We need a hybrid VTOL fixed-wing drone for survey and search crews who work from forest clearings and small harbours. It goes up and comes down on electric lift, and does the long flight on its wing with petrol. Take-off mass is 160 kg, all in. It carries up to 50 kg, and the normal job is eight hours with 40 kg at around 100 km/h. Give it three minutes of hover per flight. It also needs a steadied camera that turns all the way round and looks from the horizon to straight down.

The crews already own payload pods. These hang from eight M6 screws in two rows 72 mm apart, at 100 and 200 mm ahead of and behind the pod's balance point, and they're up to 180 mm deep. Assembled, the aircraft has to stand in a 7.5 by 4 m bay. For the van it comes apart into pieces no longer than 2.5 m, propellers off. Our insurer wants 3.8 g in flight with a factor of 1.5 on top. Expect rain, rough ground and -20 to 50 °C.

We'll build about 40 a year. I want the build cost under €80,000 each, engine, camera and electronics included, so watch the hand hours in the airframe. We have a general workshop for metal, wood, sheet and plastics, with printing and assembly, and the usual outside suppliers for castings, mouldings, composites, coatings and circuit boards. Tell me plainly where you can't hit a number.

# The design

**What 160 kg asks for**

1. **Loads.** With 40 kg of payload and 25 kg of fuel, 95 kg is left as the dry budget. Hover needs 160 × 9.81 = 1,570 N. At 3.8 g the wing lifts 5,960 N. For rough ground I assume a 2 g landing on two legs, 1,570 N each, plus 300 N fore or aft.

**Getting up, then getting away**

2. **Fixed lift rotors and a separate pusher.** Tilting rotors would leave no idle motors in cruise, but each needs a tilt bearing and drive in its thrust path. A tail-sitter would stand over 3 m tall in the wind with its pod on edge. Fixed rotors cost drag and mass, but nothing tilts.

3. **Four rotors of 1,160 mm.** Their discs total 4.23 m², so ideal hover power is 1,570 × √(1,570 / (2 × 1.225 × 4.23)) = 19.3 kW. At 70% rotor efficiency that is 27.6 kW, or 22.7 N m per motor at 2,900 rpm. The direct-drive motors give 24 N m continuously and 40 at peak. The first is close to an estimated need, so motor heat in the hover must be tested. Full thrust of 640 N each needs about 37 N m. Each shaft runs in two 6003 bearings.

4. **Batteries for hover.** At 90% drive efficiency, 27.6 kW takes 345 A at 88.8 V. Four 12S packs of 12 Ah make two strings, 24 Ah in all; 80% of that lasts 3.3 minutes. Rotors of 800 mm would need about 500 A and empty the packs in 2.9 minutes. Cold packs give less, so each has a 25 W foil heater that runs off its own cells, and the charger makes that up. Keeping the four 40 K above the air takes about 0.23 m² × 10 W/m²K × 40 K = 92 W (estimate). That leaves next to nothing for warming cold packs, so they go in warm.

5. **A 19 kW two-stroke twin.** Cruise at 115 km/h takes about 6 kW (estimate), or 14 N m at 4,000 rpm; the engine gives 22 N m, and 26 at peak. Its 450 N of static thrust starts the aircraft at 2.8 m/s², so transition takes at least 11 s. The 24 × 22 inch propeller absorbs only 1 to 2 kW at 4,000 rpm, and 6 kW nearer 6,000 (estimates); so its size, pitch and speed have to be matched to the engine, and the static thrust measured. Four rubber isolators carry it on the firewall.

**Where the discs and the weight go**

6. **Booms 1,012 mm from the centre.** The pusher's radius is 305 and a lift rotor's 580, which leaves 127 mm between their discs. The rotors stand at x 551 and 2,252. Their midpoint falls on the main spar at x 1,402, where the payload hangs; the tank lies close by. The batteries sit forward against the engine.

7. **Boom spars of 40 × 50 × 2 box in 7075.** A rotor's 640 N acts 759 mm from the first wing bolt: 486 N m, or about 130 MPa through the bolt holes. Doublers over and under the top wall carry the bolt load to the webs.

8. **Inverted-V tail.** Two panels do the work of a tailplane and two fins, and tie the booms together at the top.

**A wing that fits the van**

9. **Joints at y 529 and 1,500.** With only the inner joint, a panel would be 2.72 m long. With only the outer one, the centre would be 3 m wide. With both, the longest wing piece is 2.04 m, joiner included.

10. **Stock carbon tubes as main spars.** I estimate 2,080 N m at the root joint at 3.8 g. The 50 × 5 joiner has a section modulus of 7,245 mm³, so it sees 287 MPa. The worst tube is estimated at 350 MPa, or 525 with the factor, against about 650. These tubes stay free of holes; tubes that need holes are aluminium.

11. **Formed polycarbonate on foam.** Laminated carbon would be lighter, but 20 large shells × 40 aircraft is 800 lay-ups a year. I judge that too many hand hours for the cost target, though neither way is costed. I form the shells over plugs and accept the mass. Wing skins are 0.75 mm, too thin to span a bay, so they are bonded all over to hollow foam cores.

**Steering**

12. **Six equal servos.** Full cruise pressure on an aileron, 625 Pa × 0.098 m² at a third of its 85 mm chord, gives 1.7 N m. The servo gives 5 N m, and 8 at peak. Ruddervators are smaller. Equal 28 mm arms turn surface and servo one to one. Each aileron has 1.3 mm at both ends; warming from 20 to 50 °C takes about 1.1. Skins in the sun get hotter, so the gap has to be worked out for that and widened to suit.

**Body, legs and pod**

13. **Frames carry, the hull covers.** Legs, spar carriers and payload beams bolt to 7075 frames. Two channel rails take the pod. At 50 kg and 3.8 g, with all eight screws used, a rail sees about 190 MPa at its worst hole. The rails' lower edges are 227 mm above ground.

14. **Bought camera turret.** It pans without end and tilts from 20° up to 110° down on its own 0.4 N m motors. The throttle comes with its own 0.5 N m servo.

**Leads and hoses**

15. Two slow 300 A fuses, a contactor and copper bars feed 25 mm² cable into each wing. Full thrust draws up to 790 A, or 395 A a string. A 250 A fuse could blow at that and drop the aircraft, so fuses, packs, contactor, battery plugs and wing connectors are all chosen to carry it for ten seconds, which warms the cable by about 15 K. The autopilot then holds the total to 500 A, which still lifts (500 / 345)^(2/3) = 1.28 times the weight. Blind-mate connectors cross every joint. An arming plug and a stop button in series cut both lift and engine. Fuel runs in 5 mm bore hose, and the tank breathes through the fuelling coupling.

**Making 40 a year**

- Hull, deck, canopy, nose, boom, wing and tail shells: vacuum-formed polycarbonate, with 2.5° draft at the body and boom rims, then trimmed and painted.
- Control surfaces: 0.8 mm polycarbonate wrapped hot over a form, then bonded to a wire-cut foam core.
- Wing and tail cores: foam halves, routed from both sides.
- Tips, tail pods, covers, horns and small fittings: printed PA12, which needs no tooling.
- Floors, nose frame, most ribs and webs: laser-cut plywood. The other frames, the legs and the ribs at the fuselage joint: laser-cut 7075.
- Spar carriers, hardpoints, motor plates and engine mount: milled 7075.
- Boom spars, rails and tail tubes: sawn 7075. Spacers and rings: turned 6061.
- Tank: rotationally moulded HDPE.
- Bought: engine, motors, controllers, propellers, servos, batteries, avionics, camera, carbon tubes, latches and connectors.

**Assembly and service**

1. Bond frames and longerons, add equipped floors and tank, and lower the skeleton into the hull.
2. Fit legs, rails, avionics shelf, spar carriers and centre spars.
3. Fit camera and nose, bond the deck, then hang the engine.
4. Build the inner panels: spars and ribs first, then leads, cores and skins. Push them on, lock and latch them.
5. Bolt up the booms; add outer panels and tail.
6. Fit batteries, canopy and antennas; test the stop circuit. Propellers go on last.

Batteries come out under the latched canopy. Each servo comes out on its cover, after three screws and the horn screw. Hinge rods draw out endways.

**Check against the brief**

The model doesn't yet have the paired lift rotors, the larger wing or the laminated shells named below. Don't release it without the rotors.

- Take-off at 160 kg: met only by trading fuel for payload. My estimate is 102 kg dry plus 5 kg of leads, 12 over budget, and pairing the lift rotors adds to that.
- 50 kg payload: missed once the lift drive is changed. The rails carry it, but 3 kg is left for fuel, about an hour. Four more rotors alone take 1.9 kg of that, and their mounts, controllers and any stronger packs about all the rest (estimate).
- Eight hours with 40 kg: missed. 160 − 107 − 40 = 13 kg, about 4 hours at an estimated 3 kg an hour. Eight hours is possible with about 29 kg, less what the changes to the lift drive add. For 40, at least 13 kg must leave the airframe, the four added rotors counted. That takes laminated shells and a higher cost target, and it isn't yet shown that they save enough; or will the smaller payload do?
- 100 km/h: missed when full, and the stall is still to be tested. At full mass the wing needs a lift coefficient of 1.16, which leaves little stall margin. So the autopilot holds 115 km/h when full, where 0.88 is enough, and the engine burns about 3 kg of fuel an hour instead of 2.5; holding 100 takes a larger wing.
- Three minutes of hover: to be tested. It is 3.3 on paper with warm, new packs, and less in the cold. Their heaters run until landing, and the packs are replaced before they fall short of three minutes at the hover current measured at 160 kg.
- Pod: met on level ground; screw pattern as given, 47 mm above ground. For rough ground, stones and the legs' flex have to be set against that, and the legs lengthened if it's too little.
- Camera: met for travel, but the legs and the pod block part of its level view aft. Will turning the aircraft do for that? Steadying isn't shown: the turret is listed without a gyro or a roll axis. Its maker must state what it holds, or we need another.
- Bay: met, 6.50 × 3.29 m with the rotors parked along the booms.
- Van: met; the longest piece is the fuselage at 2.20 m.
- 3.8 g with 1.5: to be tested, glue joints above all. First the skins need a closer sum, or thicker foam behind them: they strain an estimated 0.5% at 3.8 g, so 0.75% with the factor, and may buckle from 0.6%.
- Rain, rough ground and -20 to 50 °C: to be tested.
- 40 a year at under €80,000 each: not costed. That takes suppliers' quotes and a count of hand hours. Formed shells, stock tubes and tool-free printed parts serve it.

Other weak spots: full thrust is for ten seconds only, and the lift circuit must be tested at it. The dry balance point is estimated 33 mm behind the spar. Pitch stability there has to be worked out; if it falls short, weight must move forward or the tail must grow. Hovering on after a rotor fails is missed: four rotors cannot do it. Each lift motor must become two smaller ones, one above the other, with a full-size rotor and a controller each, so that any one can fail; the added mass, the hover current and the load on packs and lift circuit with one stopped have to be worked out, and a hover with one stopped must be tested.

design.py (build123d, millimetres) builds the pieces and their assembly, and ends with product, the parts list, where each made piece names the folder of its shop programs. Its other words: bodies: what moves as one, the first standing still; joins: how the copies of a body hold; joints: a tree, each at 0 in the pose drawn; loops: pins that close a linkage; cables: drawn only; order: each copy with the way it comes from, and how far; show: about six seconds of the product at work; carries: the load of its use; yearly: how many are made in a year; spec: the ratings, loads, sizes and flows of such a product; drives: what moves each axis; tools: tool points with their payload; balances: it walks, flies, swims or balances. Part 1 of 5:

FILE: design.py
"""Hybrid VTOL fixed-wing drone of 160 kg: four electric lift rotors on two booms, a petrol pusher and an inverted-V tail.

x runs aft from the nose, y to the right wing, z up from the ground.
"""

import math
from bisect import bisect
from functools import cache

from build123d import *


SPAN, LENGTH = 6499, 3264
LEFT, RIGHT = SIDES = (-1, 1)
UPPER, LOWER = HALVES = (1, -1)
BOND, RIM = 0.15, 0.09  # glue line inside a shell, and at each of two rims that meet
PLAY, SLIDE = 0.2, 0.4  # on the diameter: of a tube that is bonded in a hole, and of one that slides in a drawn bore
DRAFT = math.tan(math.radians(2.5))  # of formed shells at their rim
PLY, PLATE = 6, 4
CLEAR = {3: 3.4, 4: 4.5, 5: 5.5, 6: 6.6, 8: 9}  # clearance holes
PITCH = {3: 0.5, 4: 0.7, 5: 0.8, 6: 1, 8: 1.25}

# Fuselage: rows of x, half width, top, bottom and widest line
WING_Z = 572  # chord plane, and parting of hull and deck
FUSELAGE = (
    ((0, 0, 428, 428, 428), (30, 62, 461, 385, 432), (110, 120, 502, 348, 452), (315, 186, 600, 286, 516), (520, 226, 696, 258, 530),
     (750, 247, 735, 244, 545), (980, 241, 697, 246, 560), (1160, 230, 660, 251, 572), (1450, 210, 646, 258, 572),
     (1700, 182, 635, 276, 572), (1850, 149, 620, 316, 572), (2000, 110, 599, 372, 572)),
    {UPPER: 2.2, LOWER: 3},  # fullness of the section
)
HULL_WALL, DECK_WALL, CANOPY_WALL, NOSE_WALL = 3.3, 1.8, 1.5, 2
FUSELAGE_WALLS = {UPPER: DECK_WALL, LOWER: HULL_WALL}
NOSE_X, DECK_X, STERN_X = 315, 1160, 1950  # seams, and the open end
SHEER_Z, SHEER_ANGLE = 516, 3.8  # the canopy's rim at the nose cap, and its rise
SEAM = 1  # round hatches
FOAM, FOAM_SEAT, TAPE, SILL_DEPTH = 3, 2, 6, 8  # seals: free, squeezed and wide
FRONT_SILL, REAR_SILL = (321.3, 328, 3.5), (1143, 1169.85, 3.65)  # under the canopy's ends: from x to x, and depth below the skin
NOSE_RING = (303, 18)  # x where it starts, and its width
PITOT_Z, PITOT_D, PITOT_X, PITOT_FAIRING = 503, 6, (6, 150), (78, 64, 15)  # fairing: x, length, radius
PITOT_SLEEVE, PITOT_LAND = 9, 1.4  # the fairing's spigot in the nose, and its thinnest edge
HATCH_X, HATCH_SIZE, HATCH_RADIUS, HATCH_T, HATCH_BOSS = 1740, (180, 180), 24, 1.9, 8
HATCH_SCREWS, LEDGE = (1664, 1816), (11, 13)  # ledge: reach to each side of the seam, depth
RADIO_X, RADIO_Y = 1272, 100  # antenna left, satellite receiver right
ALTIMETER_X, PUCK_D = 620, 50
SWITCH_X, SWITCH_Z, SWITCH_D = (990, 1050, 1140), 440, 22  # arming plug, stop button and fuel coupling on the right side

# Frames and floors
NOSE_FRAME_X, LEG_FRAME_X, FRONT_FRAME_X, REAR_FRAME_X, FIREWALL_X = NOSE_X + BOND, 738, 1170, 1720, 1938
LONGERON = (16, 1)  # diameter, wall
LONGERONS = [(side * y, z) for y, z in ((75, 314), (150, 480)) for side in SIDES]
STRUTS = [(side * y, z) for y, z in ((30, 380), (100, 515)) for side in SIDES]
FLOOR_Z, SHELF_Z = (z + LONGERON[0] / 2 for _, z in LONGERONS[::2])
TRAY_HALF, FLOOR_HALF, SHELF_HALF, SHELF_X = 105, 138, 165, 962
SHELF_WINDOW = (1124, 104, 64, 64)  # x, y, length, width: cable ways
LEG_FRAME_WAY, FRONT_FRAME_WAY, REAR_FRAME_WAY = (0, 550, 256, 200, 30), (0, 598, 216, 84, 24), (0, 600, 190, 100, 20)  # y, z, width, height, radius
CARRIER_WAY, REAR_FRAME_TOP, TRIM = (1508, 8, 120, 46, 22), 600, (1.5, 3)  # trim: thickness, lip
CARRIER_Y, CARRIER_T, CARRIER_WEB, CARRIER_SCREWS = 130, 12, 3, (562, 590)
BEAM, BEAM_LENGTH, BEAM_Z, BEAM_SCREW_Y = 20, 96, 286, 16
BEAM_X = (FRONT_FRAME_X + PLATE + BEAM / 2, REAR_FRAME_X - BEAM / 2)
RAIL, RAIL_X, RAIL_Y, RAIL_Z, RAIL_PITCH = (30, 15, 3), (1164, 1730), 36, 242, 100
SPACER_D = 18
TANK_X, TANK_Z, TANK_HALF, TANK_TUCK = (1184, 1706), (BEAM_Z + BEAM + PLY, 536), (205, 166), 62  # 33 litres
TANK_RADIUS, TANK_WALL, TANK_FLOOR_HALF, TANK_PORTS, PORT_D = 35, 3, (60, 146, 129, 60), (470, 356), 16
TANK_VENT, PICKUP, PICKUP_X = (1240, 72), (14, 24), 1590  # pick-up: diameter, length
STRAP, TANK_STRAPS = (25, 1.5), (1290, 1540)

# Legs
FOOT_Y, LEG_LEAN, LEG_T, LEG_WIDTH, LEG_TIP = 305, 27.2, 15, 28, 18
LEG_LENGTH, LEG_TAPER, LEG_BOLTS = 482, 270, (410, 462)  # along the leg from the ground
SOLE, LEG_NUT = (44, 5), (20, 10)  # nut plate: width, thickness
LEG_X = (LEG_FRAME_X - LEG_T / 2, REAR_FRAME_X + PLATE + LEG_T / 2)

# Camera turret
CAMERA_X, CAMERA_Z, BALL_D, TURRET_D, TURRET_Z = 422, 204, 140, 186, 285  # the housing widens from the ball to its top
CAMERA_DIP, LENS_D, FINDER = 24, 66, (14, 22, 47)  # the camera looks down so far; range finder: diameter, y and z on the face

# Equipment: x, y, length, width, height
PACK, PACK_X, PACK_WINDOW = (200, 68, 125), 856, (130, 30, 14)  # window in the floor under each: length, width, corner
PACK_SOCKET, PACK_PLUG, PACK_POLES = (74, 22), (32, 16, 26), (7, 19)  # socket: from the pack's middle; poles: heights of the minus and plus leads
FLANGE, INSERT = (12, 16, 4), (5, 6)  # of a unit: length, width, thickness; insert: diameter, length
PACK_Y = [k * PACK[1] for k in (-1.5, -0.5, 0.5, 1.5)]
POWER_UNIT, AVIONICS_BATTERY, AIR_SENSOR = (630, -50, 150, 84, 46), (630, 52, 160, 64, 56), (360, 52, 40, 30, 16)
FUSES, CONTACTOR, AVIONICS_FUSE = [(1009, side * 92, 60, 34, 28) for side in SIDES], (1009, 0, 60, 60, 62), (492, -62, 44, 24, 20)
AUTOPILOT, RADIO, COMPUTER = (1019, 0, 80, 70, 40), (1026, -104, 96, 72, 28), (1026, 104, 96, 72, 34)
CHARGE_FUSE = (FUSES[1][0], 124, *AVIONICS_FUSE[2:])
COMPASS = (0, 568, 30, 22, 12)  # y and z on the nose frame, far from the lift leads and the ignition
ENGINE_UNIT, FUEL_MODULE = (490, -46, 80, 70, 32), (490, 46, 80, 70, 46)  # z and y on the rear frame
BUS_X, BUS_BAR, BUS_PITCH, INSULATOR = (1085, 1135), (16, 130, 8), 36, (20, 25)
LUG_T, LUG_BARREL, LUG_LENGTH, WAVE_WASHER = 2, 14, 27, 0.5
BOARD_X, BOARD, BOARD_HOLES, STANDOFF = 1118, (84, 110, 1.6), (74, 100), 10
BOARD_INPUTS, BOARD_OUTPUTS, BOARD_SIGNAL = [(-30, side * 30) for side in SIDES], [(24, side * 40) for side in SIDES], (30, 0)

# Engine
CRANK_Z, ISOLATOR, MOUNT_T, MOUNT_ARM, MOUNT_RECESS = 478, (40, 30), 8, 32, 17  # isolator: diameter, length
ISOLATORS = [(side * 70, half * 66) for side in SIDES for half in HALVES]
ENGINE_BOLTS = [(side * 40, half * 40) for side in SIDES for half in HALVES]
MOUNT_X = FIREWALL_X + PLATE + ISOLATOR[1]
ENGINE_X = MOUNT_X + MOUNT_T
CYLINDER_X, CYLINDER_STAGGER, CYLINDER_D, CYLINDER_Y = 72, 8, 112, (48, 186)
ALTERNATOR_D, ALTERNATOR_X = 84, (-55, -12)
FLANGE_X, PUSHER_HUB, PUSHER_BOLTS, PUSHER_LEAN = 196, (62, 30), (6, 44), 7
INTAKE, INTAKE_RISE, THROTTLE = (46, 58, 134), 22, (50, 32, 44)  # middle of the throttle body from the engine's face, its slope; diameter, bore, length
REED_BOX, TRIGGER_WHEEL = (82, 64, 62, 106), (112, 6, 20)  # x, length, width, top; diameter, thickness, distance ahead of the flange's face
INJECTOR, CRANK_SENSOR = (24, 36), (140, 26, 70)  # diameter, height over the neck's bend; front, width, top
PUSHER = (305, 560, 0, ((20, 40, 24), (55, 44, 17), (105, 58, 12), (160, 66, 9), (220, 52, 6), (275, 30, 3.5), (305, 10, 1.5)))  # radius, pitch, coning, rows of radius, chord, thickness

# Wing: one straight taper
LEAD_X, LEAD_SWEEP, TRAIL_X, TRAIL_SWEEP = 1222, 0.034, 1830, -0.068
WING_FOIL = (0.15, 0.02)  # thickness and camber: NACA 2415
SKIN, TAIL_SKIN = 0.75, 1
EDGE, BEVEL = 1.8, math.tan(math.radians(30))  # half of a trailing edge, and its slope to the seam
ROOT_Y, BREAK_Y, TIP_Y, ROOT_BLEND = 529, 1500, 3060, 10
FAIRING = ((70, 40, 84, 0.11), (150, 40, 62, 0.08), (200, 35, 36, 0.055), (240, 20, 19, 0.035), (290, 8, 7, 0.018), (360, 1, 2, 0.004), (430, 0, 0, 0), (600, 0, 0, 0))  # y, forward, aft, swell
TIP = ((3090, 1327, 1620, 0), (3120, 1331, 1618, 1), (3150, 1343, 1616, 5), (3175, 1362, 1616, 10), (3197, 1389, 1617, 17), (3215, 1424, 1619, 25),
       (3230, 1472, 1621, 33), (3242, 1535, 1624, 40), (SPAN / 2, 1600, 1626, 45))  # y, leading edge, trailing edge, rise
TIP_SPIGOT, TIP_WALL = 20, 2.2
WING_LATCH_X, CANOPY_LATCH_X = (1358, 1684), (338, 790)
WING_LATCH, WING_LEVER, WING_LATCH_SCREW = (80, 36, 4), (56, 25, 1.5), 34  # length, width, height; its screws from the seam
CANOPY_LATCH, LATCH_SCREWS = 40, 8
LATCH_BLOCK, HULL_LATCH_BLOCK = (12, 18, 8), (24, 30, 8)
ANTENNA_X, ANTENNA_Y, ANTENNA_D = 1497, 1397, 13
ANTENNA_SOCKET = (11, 18)
WING_ANTENNA, DECK_ANTENNA = (54, 48, 265), (40, 92, 120)  # foot's diameter and height, rod's length

# Inside the wing: tubes are diameter and wall
SPAR_X, REAR_SPAR_X, SPAR_Z = 1402, 1600, 8
# At 3.8 g and 160 kg the main spar bears 2730 N m at the fuselage, 2080 at the root joint, 850 at the panel joint and 560 beyond it:
# 350 MPa at most, and 525 with the factor of 1.5, in carbon tubes that bear 650 and have no holes
CENTRE_SPAR, INNER_SPAR, OUTER_SPAR, REAR_SPAR = (60, 4.8), (56, 2.8), (34, 2.5), (24, 1.8)
ROOT_JOINER, PANEL_JOINER = (50, 5), (50, 2.5)
JOINER_LENGTH, JOINER_LEAD, DOWEL, RING_LENGTH, LOCK_RING_LENGTH = 572, 1, (20, 120, 6), 24, 16  # dowel: diameter, length, wall
LOCK = DOWEL[1] / 4  # a lock screw enters each dowel so far from the joint
RIBS = (ROOT_Y - BOND - PLY, ROOT_Y + BOND, BREAK_Y - BOND - PLY, BREAK_Y + BOND, 1780, 2952)  # inboard faces
# Hollow cores of rigid foam line wing and tail, in halves that are bonded to the skins, to each other and to the spars. So backed, a skin
# buckles at 0.6% of strain or more, and 3.8 g asks 0.5% at most; the spars bear the bending alone. The cores, not the skins' rims, carry the seams.
CORE_NOSE, CORE_TAIL, CORE_GAP, CORE_CORNER = 2.5, 16, 4, 7  # set back for the glue beads at both edges, and from the hardpoint; corners of notches
LINER, CELL_CORNER, CORE_LANDS, SADDLE = 4, 6, (14, 45), 0.6  # walls; fillets; solid at nose and trailing edge; share of a spar's width that it lies on
STRINGER, STRINGER_Z, CORE_WEB_AT = 28, {UPPER: 13, LOWER: -5}, 0.3  # to each side of the harness, which passes between their edges; share of the aileron's bay
PLUG_X, ROOT_PLUG_D, BREAK_PLUG_D, BOOM_PLUG_D = 1500, 40, 16, 22
HARDPOINT_T, HARDPOINT_SEAT, BOOM_BOLTS = 16, -8, (1310, 1340, 1635, 1665)
HARDPOINT_WAYS, HARDPOINT_WAY_D = (1456, 1552), 34

# Control surfaces: nose radius, chord behind the hinge, length
AILERON, RUDDERVATOR = (14.5, 85, 1150), (11, 70, 430)
AILERON_Y, AILERON_Z, AILERON_DROOP, AILERON_TANGS = 2370, 4.5, 3.1, (-577.3, -200, 200, 577.3)  # the end gaps leave room for heat
HINGE_ROD, TANG_T, TANG_TONGUE, TANG_POCKET = 4, 2, 8, 18
AILERON_ROD_Y, TAIL_ROD_Y, ROD_STOP_Y = (-871.5, 582.5), (5.5, 925.5), -8  # along the hinge; the tail's rod stands on a screw
SHROUD, WEB_X, WEB_T = -7, -19, 4  # where the skins end and the web stands, ahead of the hinge
LINK, ARM, ARM_Y, HORN_Y = 90, 28, (4.5, 7.5), (4.5, 11.5)  # a parallelogram from servo to horn
HORN_PEGS, PEG_D, HORN_SOLE = (16, 34), 4, (0.6, 36)  # sole: share of the chord, and width
SURFACE_SKIN, HINGE_BUSH = 0.8, (8, 30)
SERVO_X, SERVO_Y, SERVO_T, SERVO_EAR, SERVO_SCREWS = (-100, -54), (10.3, 50), 20, (18, 21), (-104, -50)
SERVO_BAY, LEAD_WAY = (-77, 74, 112), (-35, 10)  # bay: x, length, width; way: x, diameter
COVER_LAP, COVER_T, COVER_GAP = 8, 2.2, 0.5
COVER_SCREWS, COVER_SEAT, SERVO_POST = ((-105.5, 44), (-48.5, 44), (-77, -44)), -8, 11
SERVO_FRAME = (61, 10, 9)  # half length along the web, width of its arms, half height

# Booms: rows of x, half width, top and bottom from the boom's axis
BOOM_Y, BOOM_Z, BOOM_WALL = 1012, 505, 1
BOOM = (
    ((392, 0, 0, 0, 0), (420, 34, 28, -31, 0), (470, 60, 69, -43, 0), (551, 72, 87, -49, 0), (640, 55, 70, -43, 0), (740, 35, 57, -38, 0),
     (900, 33, 55, -37, 0), (1020, 33, 47, -37, 0), (1200, 33, 47, -37, 0), (1300, 33, 40, -37, 0), (1380, 33, 36, -37, 0), (1480, 33, 38, -37, 0), (1620, 33, 47, -37, 0),
     (1820, 33, 47, -37, 0), (1940, 33, 55, -37, 0), (2063, 35, 58, -38, 0), (2163, 55, 70, -43, 0), (2252, 72, 85, -49, 0), (2330, 53, 56, -42, 0), (2410, 30, 32, -30, 0),
     (2475, 20.5, 20.5, -20.5, 0), (2520, 16, 15, -16, 0)),
    {UPPER: 3.4, LOWER: 2.8},
)
BOOM_END = 2475
MOTOR_X = (551, 2252)
BOOM_SPAR, BOOM_SPAR_X = (40, 50, 2), (490, 2376)
DOUBLER = (54, 35, 4)  # over and under the spar's top wall at each pair of boom bolts
POD_FORMERS, RUN_FORMERS = (660, 2143), (1100, 1790)
MOTOR_D, MOTOR_H, WELL_D = 126, 74, 131
MOTOR_PLATE, MOTOR_GROOVE, MOTOR_PCD = (112, 10), 1.5, 80
PLATE_BOLT, PLATE_BOLT_WAY = (45, 12), 11  # x and y from the motor: beside the spar's webs, which take the rotor's rolling moment; way in for a head
MOTOR_Z = BOOM_SPAR[1] / 2 - MOTOR_GROOVE + MOTOR_PLATE[1]
MOTOR_SHAFT, MOTOR_BEARING, BEARING_Z = 17, (35, 10), (8, 50)  # 6003
ROTOR_HUB, ROTOR_BOLTS, PILOT_D, WASHER_T = (62, 22), (4, 36), 10, 4
ROTOR = (580, 430, 16, ((20, 44, 18), (65, 54, 15), (125, 92, 12), (195, 104, 10), (290, 92, 8), (400, 70, 6), (500, 48, 4), (560, 32, 2.6), (580, 20, 1.6)))
CONTROLLER, CONTROLLER_FROM_MOTOR, CONTROLLER_SCREWS, CONTROLLER_LEADS = (200, 54, 35), (352, -300), (-84, 80), (-58, 50)  # sunk in the boom's raised back
SPAR_WAY_D, RIVET_NUT = 25, (6, 9, 1)  # rivet nut: hole, head's diameter and thickness
SLEEVE_D, SLEEVE_X, TAIL_SCREW_X = 35, (2305, 2571), 2530

# Tail: a panel's y runs up its trailing edge from the tail tube
TAIL_TUBE, TAIL_TUBE_X, TAIL_TUBE_LEAD = (30, 2), (2440, 3010), 0.8
TAIL_X, TAIL_DIHEDRAL, TAIL_SWEEP, TAIL_TOP_Z, TAIL_BEND = 3213, 39, 2.8, 1153, 180
TAIL_CHORD, TAIL_TAPER, TAIL_TOP_CHORD, TAIL_FOIL = 344.5, 0.155, 187, (0.14, 0)
TAIL_Y = (50, 920)  # the skins' ends
TAIL_SPAR, TAIL_SPAR_AT, TAIL_SOCKETS = (16, 1.5), 0.15, (44, 26)
TAIL_RIBS, TAIL_DOWELS = (54, 910), (-140, -80)
TAIL_TANGS = [sum(TAIL_Y) / 2 + k * (RUDDERVATOR[2] + TANG_T + 1.6) for k in (-1, 0, 1)]
RUDDERVATOR_Y = [(a + b) / 2 for a, b in zip(TAIL_TANGS, TAIL_TANGS[1:])]
POD = ((2866, 17), (2928, 23), (3048, 23), (3158, 16), (3233, 3))  # x, radius
POD_ROOM = ((3015, 12), (3020, 19), (3060, 19), (3110, 16.5), (3128, 12))  # x, radius
POD_POCKETS = ((-133, 76, 20, -3), (-202, 54, 30, 18), (-251, 36, 34, 18), (-50, 24, 9, 14))  # in its foot, the first for the leads: x, length, width, floor

BASE = (Align.CENTER, Align.CENTER, Align.MIN)
UP, DOWN, AFT, FORE = (0, 0, 1), (0, 0, -1), (1, 0, 0), (-1, 0, 0)


# ---------------------------------------------------------------- curves; a point of a section is a complex number

def blend(rows, x):
    """The rows' values at x, on smooth curves that never overshoot them."""
    k = min(max(bisect([row[0] for row in rows], x) - 1, 0), len(rows) - 2)

    def rate(i, column):
        i = min(max(i, 0), len(rows) - 2)
        return (rows[i + 1][column] - rows[i][column]) / (rows[i + 1][0] - rows[i][0])

    def slope(i, column):
        p, q = rate(i - 1, column), rate(i, column)
        return 2 * p * q / (p + q) if p * q > 0 else 0

    h = rows[k + 1][0] - rows[k][0]
    t = (x - rows[k][0]) / h
    return [(1 + 2 * t) * (1 - t) ** 2 * rows[k][c] + t * t * (3 - 2 * t) * rows[k + 1][c] + h * t * (1 - t) * ((1 - t) * slope(k, c) - t * slope(k + 1, c))
            for c in range(1, len(rows[0]))]


def fair(rows, x):
    """The rows' values at x, on the curves that a batten takes through them."""
    h = [b[0] - a[0] for a, b in zip(rows, rows[1:])]
    k = min(max(bisect([row[0] for row in rows], x) - 1, 0), len(rows) - 2)
    t, values = (x - rows[k][0]) / h[k], []
    for column in list(zip(*rows))[1:]:
        rate, bend = [(b - a) / step for a, b, step in zip(column, column[1:], h)], [0] * len(rows)
        for _ in range(16):
            for i in range(1, len(h)):
                bend[i] = (6 * (rate[i] - rate[i - 1]) - h[i - 1] * bend[i - 1] - h[i] * bend[i + 1]) / (2 * (h[i - 1] + h[i]))
        values.append(column[k] + t * h[k] * rate[k] - h[k] ** 2 * t * (1 - t) * ((2 - t) * bend[k] + (1 + t) * bend[k + 1]) / 6)
    return values


def solve(function, low, high):
    """Where the function passes through zero."""
    rising = function(high) > function(low)
    for _ in range(36):
        middle = (low + high) / 2
        low, high = (low, middle) if (function(middle) > 0) == rising else (middle, high)
    return middle


def steps(start, end, count):
    return [start + (end - start) * k / count for k in range(count + 1)]


def inset(surface, station, u, wall, turn):
    """The point of the station's section that lies a wall's thickness under the surface; turn says which way is in."""
    point, e = surface(station, u), 1e-4
    along = surface(station, u + e) - surface(station, u - e)
    inward = turn * 1j * along / abs(along)
    slope = ((surface(station + e, u) - point) / inward).real / e
    return point + inward * wall * math.hypot(1, slope)


def curve(points):
    return Edge.make_spline([Vector(p.real, p.imag) for p in points], parameters=list(range(len(points))))


def lines(*points):
    return [Edge.make_line((a.real, a.imag), (b.real, b.imag)) for a, b in zip(points, points[1:])]


def loop(top, bottom):
    """A closed section from two curves that start together."""
    back = lines(top[-1], bottom[-1]) if abs(top[-1] - bottom[-1]) > 1e-6 else []
    return Wire([curve(top), *back, curve(bottom[::-1])])


def at_x(x):
    """The plane across the aircraft: its x is the span, its y the height."""
    return Plane.YZ.offset(x)


def at_y(y):
    """The plane of a rib: its x runs aft, its y up."""
    return Plane.XZ.offset(-y)


def block(x, y, z):
    """A box between two values of each coordinate."""
    return Solid.make_box(*(abs(b - a) for a, b in (x, y, z)), Plane((min(x), min(y), min(z))))


def rod(start, end, d):
    way = Vector(end) - Vector(start)
    return Solid.make_cylinder(d / 2, way.length, Plane(start, z_dir=way))


def facing(origin, out, x_dir=None):
    """A place whose z points out of the work."""
    return Plane(origin, x_dir=x_dir, z_dir=out).location


def tangent(surface, a, b, out):
    """The plane that touches surface(a, b); its x runs along a."""
    origin = surface(a, b)
    along = surface(a + 0.5, b) - surface(a - 0.5, b)
    normal = along.cross(surface(a, b + 0.5) - surface(a, b - 0.5))
    return Plane(origin, x_dir=along, z_dir=normal * math.copysign(1, normal.dot(Vector(out))))


def hole(at, along, d, depth, thread=0):
    """A drilled hole; with a thread of that length, d is its major diameter."""
    return {"at": Vector(at), "along": Vector(along).normalized(), "d": d, "depth": depth, "thread": thread}


def drills(holes):
    """What the holes take away."""
    cuts = []
    for h in holes:
        start, tapped = h["at"] - h["along"] * 0.5, h["thread"]
        cuts.append(rod(start, h["at"] + h["along"] * (tapped or h["depth"]), h["d"]))
        if 0 < tapped < h["depth"]:
            cuts.append(rod(h["at"] + h["along"] * tapped, h["at"] + h["along"] * h["depth"], h["d"] - PITCH[h["d"]]))
    return cuts


def threads(holes):
    return [{"male": False, "d": h["d"], "pitch": PITCH[h["d"]], "from": h["at"], "to": h["at"] + h["along"] * h["thread"]} for h in holes if h["thread"]]


def ring(count, d, start=0):
    """Points of a bolt circle."""
    return [(d / 2 * math.cos(a), d / 2 * math.sin(a)) for a in (math.radians(start + 360 * k / count) for k in range(count))]


def hub_bolts(bolts):
    """They lie alike from both faces of a propeller."""
    return ring(*bolts, 180 / bolts[0])


def mirrored(piece):
    """The piece for the other side."""
    with BuildPart() as other:
        add(piece.mirror(Plane.XZ))
    return other.part


# ---------------------------------------------------------------- fuselage and boom surfaces

@cache
def girth(shape_rows, x):
    """Half width, top, bottom and widest line at x; the root of x makes the nose round."""
    nose = shape_rows[0][0]
    through = fair if shape_rows == FUSELAGE[0] else blend
    return through([(math.sqrt(row[0] - nose), *row[1:]) for row in shape_rows], math.sqrt(x - nose))


def body_surface(shape, half):
    """One half of a body by x and angle; past the widest line it runs on with the draft."""
    rows, full = shape[0], shape[1][half]

    def surface(x, angle):
        wide, top, bottom, mid = girth(rows, x)
        high, c, s = (top if half == UPPER else bottom) - mid, math.cos(angle), math.sin(angle)
        power = full + (2 - full) * math.exp((rows[0][0] - x) / 25)
        reach = (abs(c) ** power + max(s, 0) ** power) ** (-1 / power)
        return complex(c * reach * (wide - DRAFT * abs(high) * s * reach), mid + high * s * reach)

    return surface


def arch(shape, half, x, wall, past=0):
    """Points of one half of the section at x, and so many more past the widest line."""
    points = [inset(body_surface(shape, half), x, k * math.pi / 20, wall, half) for k in range(-past, 21 + past)]
    if not past:
        mid = girth(shape[0], x)[3]
        points[0], points[-1] = complex(points[0].real, mid), complex(points[-1].real, mid)
    return points


def body_section(shape, x, depth, walls=None):
    """The whole section, a depth under the skin, or under the walls of its two halves."""
    top, bottom = (arch(shape, half, x, depth + (walls[half] if walls else 0)) for half in HALVES)
    return loop([bottom[0], *top[1:-1], bottom[-1]], bottom)


def stations(shape, start, end, step):
    """Places of the sections: close together in a round nose, then even."""
    nose, places = shape[0][0][0], [start]
    while places[-1] < end:
        places.append(places[-1] + min(step, 2.2 * math.sqrt(places[-1] - nose)))
    return [start + (x - start) * (end - start) / (places[-1] - start) for x in places]


def half_body(shape, half, start, end, wall=0, foot=None, step=45):
    """One half of a body, a wall under its skin; with a foot it runs on with draft to that height, past the rim."""
    sections = []
    for x in stations(shape, start, end, step):
        points = arch(shape, half, x, wall, past=1)
        a, b = points[-1], points[0]
        corners = [] if foot is None else [complex(p.real + k * 2 * DRAFT * abs(foot - p.imag), foot) for p, k in ((a, -1), (b, 1))]
        sections.append(at_x(x) * Wire([curve(points), *lines(a, *corners, b)]))
    return Solid.make_loft(sections)


def on_body(shape, half, x, y):
    surface = body_surface(shape, half)
    return Vector(x, y, surface(x, solve(lambda a: surface(x, a).real - y, 0, math.pi)).imag)


def on_flank(side, half):
    """The fuselage's side by height and x."""
    surface = body_surface(FUSELAGE, half)
    return lambda z, x: Vector(x, side * surface(x, solve(lambda a: surface(x, a).imag - z, -0.3, math.pi / 2)).real, z)


def sheer(x):
    return SHEER_Z + (x - NOSE_X) * math.tan(math.radians(SHEER_ANGLE))


# ---------------------------------------------------------------- wing and tail surfaces; u is the root of the share of the chord

def naca(foil, half, u):
    """Height of a four-digit section of chord 1."""
    s = u * u
    camber = s * (0.8 - s) / 0.16 if s < 0.4 else (0.2 + 0.8 * s - s * s) / 0.36
    return foil[1] * camber + half * 5 * foil[0] * (0.2969 * u - 0.126 * s - 0.3516 * s ** 2 + 0.2843 * s ** 3 - 0.1036 * s ** 4)


def foil_surface(foil, half, plan):
    """plan(y) gives leading edge, trailing edge, the chord that sets the heights, and the rise."""
    def surface(y, u):
        lead, trail, chord, rise = plan(y)
        return complex(lead + (trail - lead) * u * u, rise + chord * naca(foil, half, u) + half * EDGE * u * u)

    return surface


def wing_plan(y):
    lead, trail = LEAD_X + LEAD_SWEEP * y, TRAIL_X + TRAIL_SWEEP * y
    forward, aft, swell = blend(FAIRING, y) if y < ROOT_Y else (0, 0, 0)
    return lead - forward, trail + aft, (trail - lead) * (1 + swell), 0


def tail_plan(y):
    chord = TAIL_CHORD - TAIL_TAPER * y
    return -chord, 0, chord, 0


WING, TAIL = (WING_FOIL, wing_plan), (TAIL_FOIL, tail_plan)
SKINS = {WING: SKIN, TAIL: TAIL_SKIN}


def foil_points(panel, half, y, depth, until):
    """One side of the section at y, a depth under the skin, from the nose to x = until."""
    surface = foil_surface(panel[0], half, panel[1])
    last = solve(lambda u: inset(surface, y, u, depth, -half).real - until, 0.3, 1.02)
    return [inset(surface, y, u, depth, -half) for u in steps(0, last, 18)]


def foil_section(panel, y, depth=0, until=None, walls=None):
    """The whole section, cut off at x = until; walls add to the depth of each half."""
    until = panel[1](y)[1] if until is None else until
    top, bottom = (foil_points(panel, half, y, depth + (walls[half] if walls else 0), until) for half in HALVES)
    return loop([bottom[0], *top[1:]], bottom)


def half_foil(panel, half, places, depth=0, foot=6):
    """One half of a panel, a depth under its skin, with a bevelled trailing edge and a drafted foot past the chord plane."""
    surface, sections = foil_surface(panel[0], half, panel[1]), []
    for y in places:
        trail = panel[1](y)[1]
        edge = trail - depth * math.hypot(1 / BEVEL, 1, panel[1](y + 1)[1] - trail)
        last = solve(lambda u: (inset(surface, y, u, depth, -half) - edge).real + half * inset(surface, y, u, depth, -half).imag / BEVEL, 0.8, 1.02)
        points = [inset(surface, y, u, depth, -half) for u in steps(0, last, 18)]
        below = [complex(edge + foot / BEVEL, -half * foot), complex(points[0].real - 2 * DRAFT * foot, -half * foot)]
        sections.append(at_y(y) * Wire([curve(points), *lines(points[-1], *below, points[0])]))
    return Solid.make_loft(sections, ruled=len(sections) == 2)


def on_foil(panel, half, x, y, depth=0):
    return Vector(x, y, foil_points(panel, half, y, depth, x)[-1].imag)


def fuselage_half(half, start, end, depth=0, foot=None):
    """One half of the fuselage with both wing roots blended into it, a depth under the skin."""
    root = Pos(0, 0, WING_Z) * half_foil(WING, half, steps(FAIRING[0][0], ROOT_Y + 41, 25), depth, 14 if depth else 6)
    with BuildPart() as body:
        add(half_body(FUSELAGE, half, start, end, depth, foot))
        add([root, root.mirror(Plane.XZ)])
        fillet(body.edges().filter_by(lambda edge: edge.length > 500 and 50 < abs((edge @ 0.5).Y) < 260 and half * ((edge @ 0.5).Z - WING_Z) > 10), ROOT_BLEND + depth)
    return body.part


# ---------------------------------------------------------------- places

WING_PLACE = Pos(0, 0, WING_Z)
BOOM_PLACES = [Pos(0, side * BOOM_Y, BOOM_Z) for side in SIDES]
NOSE_PLACE = facing((NOSE_X, 0, 0), FORE, UP)
CANOPY_PLACE = Location((NOSE_X, 0, SHEER_Z), (0, -SHEER_ANGLE, 0))
CANOPY_LENGTH = (DECK_X - NOSE_X) / math.cos(math.radians(SHEER_ANGLE))
ENGINE_PLACE = Pos(ENGINE_X, 0, CRANK_Z)
PUSHER_PLACE = ENGINE_PLACE * Rot(PUSHER_LEAN, 0, 0) * facing((FLANGE_X, 0, 0), AFT, UP)
# The pusher turns anticlockwise seen from behind; its cambered faces and round edges look forward, toward the engine
PROPELLER_PLACE = PUSHER_PLACE * Pos(0, 0, PUSHER_HUB[1]) * Rot(180, 0, 0)
THROTTLE_PLACE = Location(INTAKE, (0, INTAKE_RISE, 0))  # on the engine
CAMERA_PLACE = Pos(CAMERA_X, 0, CAMERA_Z)
BALL_PLACE = CAMERA_PLACE * Rot(0, -CAMERA_DIP, 0)
TAIL_TOP_PLACE = Pos(LENGTH, 0, TAIL_TOP_Z)
MOTORS = [(side, x) for side in SIDES for x in MOTOR_X]
MOTOR_PLACES = [Pos(x, side * BOOM_Y, BOOM_Z + MOTOR_Z) for side, x in MOTORS]
ROTOR_PLACES = [place * Pos(0, 0, MOTOR_H) for place in MOTOR_PLACES]
ROTOR_HANDS = (-1, 1, 1, -1)  # 1: anticlockwise from above
CONTROLLERS = [Location((x + away, 0, BOOM_SPAR[1] / 2), (0, 0, 180 * (away < 0))) for x, away in zip(MOTOR_X, CONTROLLER_FROM_MOTOR)]
AILERON_SWEEP = math.degrees(math.atan(-TRAIL_SWEEP))


def tail_place(side):
    """The left panel's y runs up from the tail tube, the right one's down."""
    return Pos(TAIL_X, side * BOOM_Y, BOOM_Z) * Rot(-side * TAIL_DIHEDRAL, 0, 0) * Rot(0, 0, side * TAIL_SWEEP)


def tail_spar_at(y, side=LEFT):
    return Vector(tail_plan(y)[0] * (1 - TAIL_SPAR_AT), -side * y, 0)


def aileron_hinge(side=RIGHT, droop=AILERON_DROOP):
    """In the wing: y is the hinge, x points along the aileron."""
    x = wing_plan(AILERON_Y)[1] - AILERON[1] / math.cos(math.radians(AILERON_SWEEP))
    return Pos(x, side * AILERON_Y, AILERON_Z) * Rot(0, 0, side * AILERON_SWEEP) * Rot(0, droop, 0)


def tail_hinge(y, side=LEFT):
    return Pos(-RUDDERVATOR[1], -side * y, 0)


AILERON_PLACES = [WING_PLACE * aileron_hinge(side) for side in SIDES]
RUDDERVATOR_PLACES = [tail_place(side) * tail_hinge(y, side) for side in SIDES for y in RUDDERVATOR_Y]
SURFACE_PLACES = AILERON_PLACES + RUDDERVATOR_PLACES
ALONG_HINGE = Rot(90, 0, 0)  # lays a piece that is drawn flat across the hinge


def spot(place, *point):
    return (place * Pos(*point)).position


def way_in(place, *direction):
    return spot(place, *direction) - place.position


def rib_place(way, y, thickness=PLY):
    """For a flat piece between y and y + thickness, on that way of the middle."""
    return at_y(max(way * y, way * (y + thickness))).location


def tube_place(side, x, y):
    """In the wing: the tube runs outboard from y, and its x points down."""
    return facing((x, side * y, WING_Z + SPAR_Z), (0, side, 0), DOWN)


def on_leg(side, along, across=0):
    """y and z of a point of a leg."""
    point = FOOT_Y + complex(across, along) * complex(math.cos(math.radians(LEG_LEAN)), math.sin(math.radians(LEG_LEAN)))
    return side * point.real, point.imag


LEG_PLACES = [facing((x - side * LEG_T / 2, 0, 0), (side, 0, 0), (0, side, 0)) for x in LEG_X for side in SIDES]


def leg_slot(x, side):
    """Middle and size of the slot where a leg leaves the hull."""
    def crossing(across):
        along = solve(lambda s: on_body(FUSELAGE, LOWER, x, on_leg(1, s, across)[0]).Z - on_leg(1, s, across)[1], 280, 440)
        return on_leg(1, along, across)[0]

    inner, outer = round(crossing(-LEG_WIDTH / 2) - 4), round(crossing(LEG_WIDTH / 2) + 4)
    return (x, side * (inner + outer) / 2), (LEG_T + 6, outer - inner)


def latch_screws(size):
    """How far the screws of a latch and of its keeper lie from the seam."""
    return -0.75 * size, 0.25 * size + 4


def wing_latch(side, x):
    """Places of a latch and its keeper across the root seam, each at its screws; x points to the keeper."""
    plane = tangent(lambda y, x: on_foil(WING, UPPER, x, abs(y)) + Vector(0, y - abs(y), WING_Z), side * (ROOT_Y + 1), x, UP)
    seam = facing(plane.origin - Vector(0, side, 0), plane.z_dir, plane.x_dir * -side)
    return [seam * Pos(k * WING_LATCH_SCREW, 0, 0.1) for k in SIDES]


def canopy_latch(side, x):
    """The same across the canopy's rim; the keeper lies on the canopy's own slope, and the latch stands where its bail meets the hook."""
    down, up = latch_screws(CANOPY_LATCH)
    keeper = tangent(on_flank(side, UPPER), sheer(x) + up, x, (0, side, 0)).location * Pos(0, 0, 0.1)
    latch = tangent(on_flank(side, LOWER), sheer(x) + down, x, (0, side, 0)).location * Pos(0, 0, 0.1)
    hook = (latch.inverse() * keeper * Pos(-up + 0.1 * CANOPY_LATCH, 0, 0.1 * CANOPY_LATCH)).position
    return [latch * Pos(hook.X + down - 0.1 * CANOPY_LATCH + 0.45, hook.Y, 0), keeper]


WING_LATCHES = [wing_latch(side, x) for side in SIDES for x in WING_LATCH_X]
CANOPY_LATCHES = [canopy_latch(side, x) for side in SIDES for x in CANOPY_LATCH_X]
LATCH_DEPTHS = ((SKIN + 0.19, DECK_WALL + 0.22), (HULL_WALL + 0.22, CANOPY_WALL + 0.32))  # of the blocks inside: wall and glue lines
LATCH_SEATS = [(pair[k], depth) for pairs, depths in zip((WING_LATCHES, CANOPY_LATCHES), LATCH_DEPTHS) for k, depth in enumerate(depths) for pair in pairs]


def latch_holes(seats):
    return [hole(spot(seat, 0, k * LATCH_SCREWS / 2, 0.5), way_in(seat, *DOWN), 3.2, 6) for seat in seats for k in SIDES]


def deck_plane(y):
    return tangent(lambda x, y: on_body(FUSELAGE, UPPER, x, y), RADIO_X, y, UP)


ANTENNA_PLANE = tangent(lambda x, y: on_foil(WING, UPPER, x, y), ANTENNA_X, ANTENNA_Y, UP)
WING_ANTENNA_PLACES = [Pos(ANTENNA_X, side * ANTENNA_Y, WING_Z + ANTENNA_PLANE.origin.Z + 0.35) for side in SIDES]
DECK_ANTENNA_PLACE = Pos(deck_plane(-RADIO_Y).origin + Vector(0, 0, 0.2))
RECEIVER_PLACE = deck_plane(RADIO_Y).location * Pos(0, 0, 0.15)
ALTIMETER_PLACE = tangent(lambda x, y: on_body(FUSELAGE, LOWER, x, y), ALTIMETER_X, 0, DOWN).location * Pos(0, 0, 0.15)
SWITCH_PLACES = [tangent(on_flank(RIGHT, LOWER), SWITCH_Z, x, (0, 1, 0)).location * Pos(0, 0, 0.15) for x in SWITCH_X]
PANEL_PLACES = [*SWITCH_PLACES, ALTIMETER_PLACE, RECEIVER_PLACE]
TANK_PORT_PLACES = [*(facing((x, 0, z), out) for x, z, out in zip(TANK_X, TANK_PORTS, (FORE, AFT))), Pos(*TANK_VENT, TANK_Z[1])]  # filler, outlet, vent
NOSE_SCREWS = [inset(body_surface(FUSELAGE, half), NOSE_X, math.radians(a), 10, half) for half in HALVES for a in (45, 135)]
HATCH_SEATS = [on_body(FUSELAGE, UPPER, x, 0) + Vector(0, 0, 0.8) for x in HATCH_SCREWS]


def unit_feet(unit):
    """The two screws of a box of equipment, from its middle."""
    return [(k * (unit[2] + FLANGE[0]) / 2, 0) for k in SIDES]


def unit_holes(*units):
    return [(unit[0] + x, unit[1]) for unit in units for x, _ in unit_feet(unit)]


CAMERA_SCREWS = [(CAMERA_X + x, y) for x, y in ring(4, 96, 45)]
INSULATORS = [(x, k * 1.5 * BUS_PITCH) for x in BUS_X for k in SIDES]
BUS_SCREWS = [k * BUS_PITCH for k in (-1.5, -0.5, 0.5, 1.5)]
BOARD_SCREWS = [(i * BOARD_HOLES[0] / 2, j * BOARD_HOLES[1] / 2) for i in SIDES for j in SIDES]
TRAY_SCREWS = unit_holes(POWER_UNIT, AIR_SENSOR, AVIONICS_FUSE)
FLOOR_SCREWS = unit_holes(*FUSES, CONTACTOR, CHARGE_FUSE)
SHELF_SCREWS = unit_holes(AUTOPILOT, RADIO, COMPUTER)
COMPASS_SCREWS = unit_holes(COMPASS)
FRAME_SCREWS = [(y, z) for z, y in unit_holes(ENGINE_UNIT, FUEL_MODULE)]


# ---------------------------------------------------------------- fuselage shells

def lock_hole(y, z=0):
    """For the key of a dowel's lock screw."""
    return hole((REAR_SPAR_X, y, z - 26), UP, 12, 20)


def hull_holes():
    return [
        *latch_holes(latch for latch, _ in CANOPY_LATCHES),
        *(lock_hole(side * (ROOT_Y - LOCK), WING_Z) for side in SIDES),
        *(hole(on_body(FUSELAGE, LOWER, x, side * RAIL_Y) - Vector(0, 0, 3), UP, SPACER_D + 1, 12) for x in BEAM_X for side in SIDES),
        *(hole(spot(place, 0, 0, 1), way_in(place, *DOWN), SWITCH_D + 0.5, 8) for place in (*SWITCH_PLACES, ALTIMETER_PLACE)),
    ]


def hull_openings():
    """For turret and legs, seen from above."""
    with BuildSketch() as openings:
        with Locations((CAMERA_X, 0)):
            Circle(TURRET_D / 2 + 4)
        for middle, size in (leg_slot(x, side) for x in LEG_X for side in SIDES):
            with Locations(middle):
                RectangleRounded(*size, 6.5)
    return openings.sketch


def make_fuselage_hull():
    with BuildPart() as hull:
        add(fuselage_half(LOWER, NOSE_X - 20, STERN_X + 20))
        with BuildSketch(Plane.XZ):  # the rim rises from the nose cap to the wing
            kink = solve(lambda x: sheer(x) - WING_Z, NOSE_X, STERN_X)
            Polygon((NOSE_X + BOND, 0), (STERN_X, 0), (STERN_X, WING_Z - RIM), (kink, WING_Z - RIM), (NOSE_X + BOND, SHEER_Z - RIM), align=None)
        extrude(amount=ROOT_Y - BOND, both=True, mode=Mode.INTERSECT)
        add(fuselage_half(LOWER, NOSE_X - 20, STERN_X + 20, HULL_WALL), mode=Mode.SUBTRACT)
        extrude(hull_openings(), amount=450, mode=Mode.SUBTRACT)
        add(drills(hull_holes()), mode=Mode.SUBTRACT)
    return hull.part


def deck_edge():
    """Seen from above, the deck's front edge follows the canopy's leaning end."""
    rim = [complex(girth(FUSELAGE[0], DECK_X)[0] + beyond, WING_Z) for beyond in (30, -4)]
    points = [*rim, *arch(FUSELAGE, UPPER, DECK_X, 0)[4:-4:2], *(-point.conjugate() for point in rim[::-1])]
    return [Vector(DECK_X + SEAM / 2 - (p.imag - WING_Z) * math.tan(math.radians(SHEER_ANGLE)), p.real, p.imag) for p in points]


def deck_holes():
    return [
        *latch_holes(keeper for _, keeper in WING_LATCHES),
        hole(spot(RECEIVER_PLACE, 0, 0, 1), way_in(RECEIVER_PLACE, *DOWN), SWITCH_D + 0.5, 6),
        hole(spot(DECK_ANTENNA_PLACE, 0, 0, 3), DOWN, 10, 9),
    ]


def make_deck():
    edge = deck_edge()
    with BuildPart() as deck:
        add(fuselage_half(UPPER, DECK_X - 30, STERN_X + 20, foot=WING_Z - 30))
        with BuildSketch(Plane.XY.offset(WING_Z + RIM)):
            corners = [(edge[-1].X, -ROOT_Y + BOND), (STERN_X, -ROOT_Y + BOND), (STERN_X, ROOT_Y - BOND), (edge[0].X, ROOT_Y - BOND)]
            Polygon(*[(p.X, p.Y) for p in edge], *corners, align=None)
            with Locations((HATCH_X, 0)):
                RectangleRounded(*HATCH_SIZE, HATCH_RADIUS, mode=Mode.SUBTRACT)
        extrude(amount=120, dir=UP, mode=Mode.INTERSECT)
        add(fuselage_half(UPPER, DECK_X - 30, STERN_X + 20, DECK_WALL, WING_Z - 34), mode=Mode.SUBTRACT)
        add(drills(deck_holes()), mode=Mode.SUBTRACT)
    return deck.part


def canopy_holes():
    return latch_holes(CANOPY_PLACE.inverse() * keeper for _, keeper in CANOPY_LATCHES)


def canopy_edge():
    """Seen from above its rim, the canopy's front edge follows the nose cap's upright end."""
    points = [spot(CANOPY_PLACE.inverse(), NOSE_X + SEAM, p.real, p.imag) for p in arch(FUSELAGE, UPPER, NOSE_X, 0)]
    return [points[0] + Vector(0, 70, 0), *points, points[-1] - Vector(0, 70, 0)]


def make_canopy():
    edge, end = canopy_edge(), CANOPY_LENGTH - SEAM / 2
    with BuildPart() as canopy:
        add(CANOPY_PLACE.inverse() * half_body(FUSELAGE, UPPER, NOSE_X - 20, DECK_X + 10))
        with BuildSketch(Plane.XY.offset(FOAM_SEAT - RIM)):
            Polygon(*[(p.X, p.Y) for p in edge], (end, edge[-1].Y), (end, edge[0].Y), align=None)
        extrude(amount=300, dir=UP, mode=Mode.INTERSECT)
        add(CANOPY_PLACE.inverse() * half_body(FUSELAGE, UPPER, NOSE_X - 30, DECK_X + 20, CANOPY_WALL), mode=Mode.SUBTRACT)
        add(drills(canopy_holes()), mode=Mode.SUBTRACT)
    return canopy.part


def arch_band(start, end, outer, inner):
    """A strip across the fuselage's top, between two depths under the skin, down to the rim's seal."""
    with BuildPart() as band:
        add(half_body(FUSELAGE, UPPER, start, end, outer))
        add(half_body(FUSELAGE, UPPER, start - 2, end + 2, inner), mode=Mode.SUBTRACT)
        split(bisect_by=Plane(CANOPY_PLACE).offset(FOAM - RIM))
    return band.part


def make_front_sill():
    return arch_band(*FRONT_SILL, SILL_DEPTH)


SILL_PLACE = Rot(45, 0, 0)  # the rear sill is drawn as it stands in the printer, from corner to corner


def make_rear_sill():
    with BuildPart() as sill:
        add(SILL_PLACE.inverse() * arch_band(*REAR_SILL, SILL_DEPTH))
    return sill.part


def nose_solid(start, end, depth):
    """The fuselage between two stations, a depth under its skin; the very tip is the skin's, set back."""
    return Solid.make_loft([at_x(x) * (body_section(FUSELAGE, x, depth) if x > 2 * depth else body_section(FUSELAGE, x - depth, 0)) for x in stations(FUSELAGE, start, end, 30)])


NOSE_HOLES = [hole((PITOT_Z, 0, NOSE_X - PITOT_FAIRING[0]), DOWN, PITOT_SLEEVE + 0.5, PITOT_X[1] - PITOT_FAIRING[0])]


def make_nose_cap():
    with BuildPart() as nose:
        add(NOSE_PLACE.inverse() * nose_solid(0.1, NOSE_X, 0))
        add(NOSE_PLACE.inverse() * nose_solid(0.1 + NOSE_WALL, NOSE_X + 20, NOSE_WALL), mode=Mode.SUBTRACT)
        add(drills(NOSE_HOLES), mode=Mode.SUBTRACT)
    return nose.part


def make_nose_ring():
    start, width = NOSE_RING
    with BuildPart() as nose_ring:
        add(nose_solid(start, NOSE_X, NOSE_WALL + BOND))
        add(nose_solid(start - 2, NOSE_X + 2, width), mode=Mode.SUBTRACT)
        add(drills(hole((NOSE_X, p.real, p.imag), FORE, 2.2, 9) for p in NOSE_SCREWS), mode=Mode.SUBTRACT)
    return nose_ring.part


def make_probe_fairing():
    start, length, radius = PITOT_FAIRING

    def thickness(x, y):
        r = PITOT_SLEEVE / 2 + (radius - PITOT_SLEEVE / 2) * (x - start) / length
        return PITOT_Z + math.sqrt(max(r * r - y * y, 0)) - on_body(FUSELAGE, UPPER, x, y).Z - BOND

    edge = [(solve(lambda x: thickness(x, y) - PITOT_LAND, start + length * 0.65, start + length), y) for y in steps(-10, 10, 6)]
    with BuildPart() as fairing:
        with Locations(facing((start, 0, PITOT_Z), AFT)):
            Cone(PITOT_SLEEVE / 2, radius, length, align=BASE)
        add(nose_solid(start - 20, start + length + 20, -BOND), mode=Mode.SUBTRACT)
        with BuildSketch(Plane.XY.offset(PITOT_Z)):
            with BuildLine():
                Spline(*edge)
                Polyline(edge[-1], (edge[-1][0] - 8, radius), (start - 1, radius), (start - 1, -radius), (edge[0][0] - 8, -radius), edge[0])
            make_face()
        extrude(amount=2 * radius, both=True, mode=Mode.INTERSECT)
        add(along_x(PITOT_SLEEVE, start + 4, start + length, z=PITOT_Z))
        add(along_x(PITOT_D + 2 * BOND, start, start + length, z=PITOT_Z), mode=Mode.SUBTRACT)
    return fairing.part


def deck_layer(depth):
    return half_body(FUSELAGE, UPPER, HATCH_X - 120 - depth, HATCH_X + 120 + depth, depth)


def make_deck_hatch():
    with BuildPart() as hatch:
        with BuildSketch(Plane.XY.offset(WING_Z + 10)):
            with Locations((HATCH_X, 0)):
                RectangleRounded(HATCH_SIZE[0] - SEAM, HATCH_SIZE[1] - SEAM, HATCH_RADIUS)
        extrude(amount=100)
        add(deck_layer(0), mode=Mode.INTERSECT)
        add([rod(seat, seat - Vector(0, 0, 2.2), 9) for seat in HATCH_SEATS])
        add(deck_layer(HATCH_T), mode=Mode.SUBTRACT)
        add(drills(hole(seat, DOWN, 3.2, 6) for seat in HATCH_SEATS), mode=Mode.SUBTRACT)
    return hatch.part

def make_hatch_ledge():
    reach, depth = LEDGE
    with BuildPart() as ledge:
        with BuildSketch(Plane.XY.offset(WING_Z + 10)):
            with Locations((HATCH_X, 0)):
                RectangleRounded(HATCH_SIZE[0] + 2 * reach, HATCH_SIZE[1] + 2 * reach, HATCH_RADIUS + reach)
                RectangleRounded(HATCH_SIZE[0] - 4 * reach, HATCH_SIZE[1] - 2 * reach, HATCH_RADIUS - reach, mode=Mode.SUBTRACT)
        extrude(amount=100)
        add(deck_layer(DECK_WALL + BOND), mode=Mode.INTERSECT)
        add(deck_layer(depth), mode=Mode.SUBTRACT)
        with BuildSketch(Plane.XY.offset(WING_Z + 10)) as rebate:  # for the seal; the hatch stops on the screws' bosses
            with Locations((HATCH_X, 0)):
                RectangleRounded(*HATCH_SIZE, HATCH_RADIUS)
            with Locations(*[(x, 0) for x in HATCH_SCREWS]):
                Circle(HATCH_BOSS / 2, mode=Mode.SUBTRACT)
        add(extrude(rebate.sketch, amount=100, mode=Mode.PRIVATE) - deck_layer(HATCH_T + FOAM_SEAT), mode=Mode.SUBTRACT)
        add(drills(hole(seat, DOWN, 2.2, 10.5) for seat in HATCH_SEATS), mode=Mode.SUBTRACT)
    return ledge.part


# ---------------------------------------------------------------- frames and floors

def flat(outline, thickness, rounds=(), windows=()):
    """A flat piece, less round holes (diameter, places) and windows (x, y, length, width, corner radius)."""
    with BuildPart() as piece:
        with BuildSketch():
            add(outline if outline.faces() else Face(outline))
            for d, places in rounds:
                with Locations(*places):
                    Circle(d / 2, mode=Mode.SUBTRACT)
            for x, y, length, width, radius in windows:
                with Locations((x, y)):
                    RectangleRounded(length, width, radius, mode=Mode.SUBTRACT)
        extrude(amount=thickness, dir=UP)
    return piece.part


def frame_outline(x, thickness, top=1000):
    """The hull's inside at the frame's smaller face, up to that height."""
    faces = [Face(body_section(FUSELAGE, at, BOND, FUSELAGE_WALLS)) for at in (x, x + thickness)]
    return min(faces, key=lambda face: face.area) & Face.make_rect(1000, 2 * top)


def floor_outline(start, end, half):
    return Pos((start + end) / 2, 0) * Face.make_rect(end - start - PLAY, 2 * half)


LEG_SCREWS = [on_leg(side, along) for side in SIDES for along in LEG_BOLTS]
CARRIER_HOLES = [(side * CARRIER_Y, z) for side in SIDES for z in CARRIER_SCREWS]
BEAM_HOLES = [(side * BEAM_SCREW_Y, BEAM_Z + BEAM / 2) for side in SIDES]


def make_nose_frame():
    holes = [(LONGERON[0] + PLAY, LONGERONS), (3.2, [(p.real, p.imag) for p in NOSE_SCREWS]), (2.2, COMPASS_SCREWS)]
    return flat(frame_outline(NOSE_FRAME_X, PLY), PLY, holes, [(0, 450, 250, 210, 70)])


def make_leg_frame():
    holes = [(LONGERON[0] + PLAY, LONGERONS), (CLEAR[8], LEG_SCREWS), (90, [(0, 385)]), (52, [(side * 176, z) for side in SIDES for z in (365, 432)]),
             (44, [(side * 202, 496) for side in SIDES]), (46, [(0, 286)])]
    return flat(frame_outline(LEG_FRAME_X, PLATE, sheer(LEG_FRAME_X) - 3), PLATE, holes, [LEG_FRAME_WAY])


def make_front_main_frame():
    holes = [(LONGERON[0] + PLAY, LONGERONS), (CLEAR[6], CARRIER_HOLES + BEAM_HOLES), (50, [(side * y, z) for side in SIDES for y, z in ((170, 420), (184, 540))])]
    return flat(frame_outline(FRONT_FRAME_X, PLATE), PLATE, holes, [(0, 435, 250, 190, 40), FRONT_FRAME_WAY])


FRAME_TAPS = [hole((y, z, PLATE), DOWN, 4, PLATE, PLATE) for y, z in FRAME_SCREWS]


def make_rear_main_frame():
    holes = [(LONGERON[0] + PLAY, STRUTS), (CLEAR[6], CARRIER_HOLES + BEAM_HOLES), (CLEAR[8], LEG_SCREWS), (4, FRAME_SCREWS),
             (34, [(0, TANK_PORTS[1])]), (44, [(0, 420)]), (40, [(side * 134, 465) for side in SIDES])]
    return flat(frame_outline(REAR_FRAME_X, PLATE, REAR_FRAME_TOP), PLATE, holes, [REAR_FRAME_WAY])


FIREWALL_WAYS, WAY_D = [(-30, 568), (0, 568), (30, 568), (-96, 472), (96, 472)], 20


def make_firewall():
    holes = [(LONGERON[0] + PLAY, STRUTS), (CLEAR[8], [(y, CRANK_Z + z) for y, z in ISOLATORS]), (ALTERNATOR_D + 16, [(0, CRANK_Z)]), (WAY_D, FIREWALL_WAYS)]
    return flat(frame_outline(FIREWALL_X, PLATE), PLATE, holes)


def strap_slots(x, y, length):
    """At both ends of a battery."""
    return [(x + k * (length + PLY) / 2, y, PLY, STRAP[0] + 5, 2) for k in SIDES]


def make_camera_tray():
    holes = [(INSERT[0] + 0.1, TRAY_SCREWS), (CLEAR[4], CAMERA_SCREWS), (40, [(CAMERA_X, 0)]), (36, [(520, 0)])]
    return flat(floor_outline(NOSE_FRAME_X + PLY, LEG_FRAME_X, TRAY_HALF), PLY, holes, strap_slots(*AVIONICS_BATTERY[:3]))


def make_battery_floor():
    slots = [slot for y in PACK_Y for slot in strap_slots(PACK_X, y, PACK[0])]
    windows = [(PACK_X, y, *PACK_WINDOW) for y in PACK_Y]
    return flat(floor_outline(LEG_FRAME_X + PLATE, FRONT_FRAME_X, FLOOR_HALF), PLY, [(INSERT[0] + 0.1, FLOOR_SCREWS), (CLEAR[4], INSULATORS)], slots + windows)


def make_avionics_shelf():
    x, y, length, width = SHELF_WINDOW
    holes = [(INSERT[0] + 0.1, SHELF_SCREWS), (CLEAR[3], [(BOARD_X + x, y) for x, y in BOARD_SCREWS])]
    return flat(floor_outline(SHELF_X, FRONT_FRAME_X, SHELF_HALF), PLY, holes, [(x, side * y, length, width, 12) for side in SIDES])


def make_tank_floor():
    first, second = TANK_STRAPS
    front, wide, narrow, rear = TANK_FLOOR_HALF
    edge = [(FRONT_FRAME_X + PLATE + PLAY / 2, front), (first - 20, wide), (first + 45, wide), (second - 20, narrow), (second + 40, narrow - 2), (REAR_FRAME_X - PLAY / 2, rear)]
    slots = [(x + STRAP[0] / 2, side * (tank_section(x)[0][0] + 0.9), STRAP[0] + 5, 5, 1) for x in TANK_STRAPS for side in SIDES]  # for the straps
    windows = [((first + second + STRAP[0]) / 2, side * 66, 190, 84, 25) for side in SIDES]
    return flat(Face(Wire.make_polygon([*edge, *((x, -y) for x, y in edge[::-1])])), PLY, windows=slots + windows)


def tube(size, length, holes=(), lead=0):
    """A round tube along z; lead chamfers its ends."""
    d, wall = size
    with BuildPart() as piece:
        Cylinder(d / 2, length, align=BASE)
        if lead:
            chamfer(piece.edges().filter_by(GeomType.CIRCLE), lead)
        Cylinder(d / 2 - wall, length, align=BASE, mode=Mode.SUBTRACT)
        if holes:
            add(drills(holes), mode=Mode.SUBTRACT)
    return piece.part


LONGERON_LENGTH, STRUT_LENGTH = math.floor(FRONT_FRAME_X + PLATE - NOSE_FRAME_X), FIREWALL_X + PLATE - REAR_FRAME_X


def make_longeron():
    return tube(LONGERON, LONGERON_LENGTH)


def make_firewall_strut():
    return tube(LONGERON, STRUT_LENGTH)


CARRIER_X = (FRONT_FRAME_X + PLATE, REAR_FRAME_X)
CARRIER_TAPS = [hole((x, z - WING_Z, CARRIER_T / 2), way, 6, 19, 15) for x, way in zip(CARRIER_X, (AFT, FORE)) for z in CARRIER_SCREWS]


def make_spar_carrier():
    front, rear = CARRIER_X
    with BuildPart() as carrier:
        with BuildSketch():
            Polygon((front, -21), (SPAR_X - 40, -31), (SPAR_X + 40, -31), (rear, -21), (rear, 29), (SPAR_X + 40, 47), (SPAR_X - 40, 47), (front, 29), align=None)
            for x, d in ((SPAR_X, CENTRE_SPAR[0]), (REAR_SPAR_X, REAR_SPAR[0])):
                with Locations((x, SPAR_Z)):
                    Circle((d + PLAY) / 2, mode=Mode.SUBTRACT)
            with Locations(CARRIER_WAY[:2]):  # the harness passes here
                RectangleRounded(*CARRIER_WAY[2:], mode=Mode.SUBTRACT)
        extrude(amount=CARRIER_T)
        with BuildSketch(Plane.XY.offset(CARRIER_T)):
            with Locations((1282, 5)):
                RectangleRounded(152, 40, 10)
            with Locations((1657, 4)):
                RectangleRounded(66, 38, 10)
        extrude(amount=CARRIER_WEB - CARRIER_T, mode=Mode.SUBTRACT)
        add(drills(CARRIER_TAPS), mode=Mode.SUBTRACT)
    return carrier.part


BEAM_TAPS = [*(hole((0, -BEAM / 2, side * RAIL_Y), (0, 1, 0), 8, BEAM, BEAM) for side in SIDES),
             *(hole((-BEAM / 2, 0, side * BEAM_SCREW_Y), AFT, 6, BEAM, BEAM) for side in SIDES)]
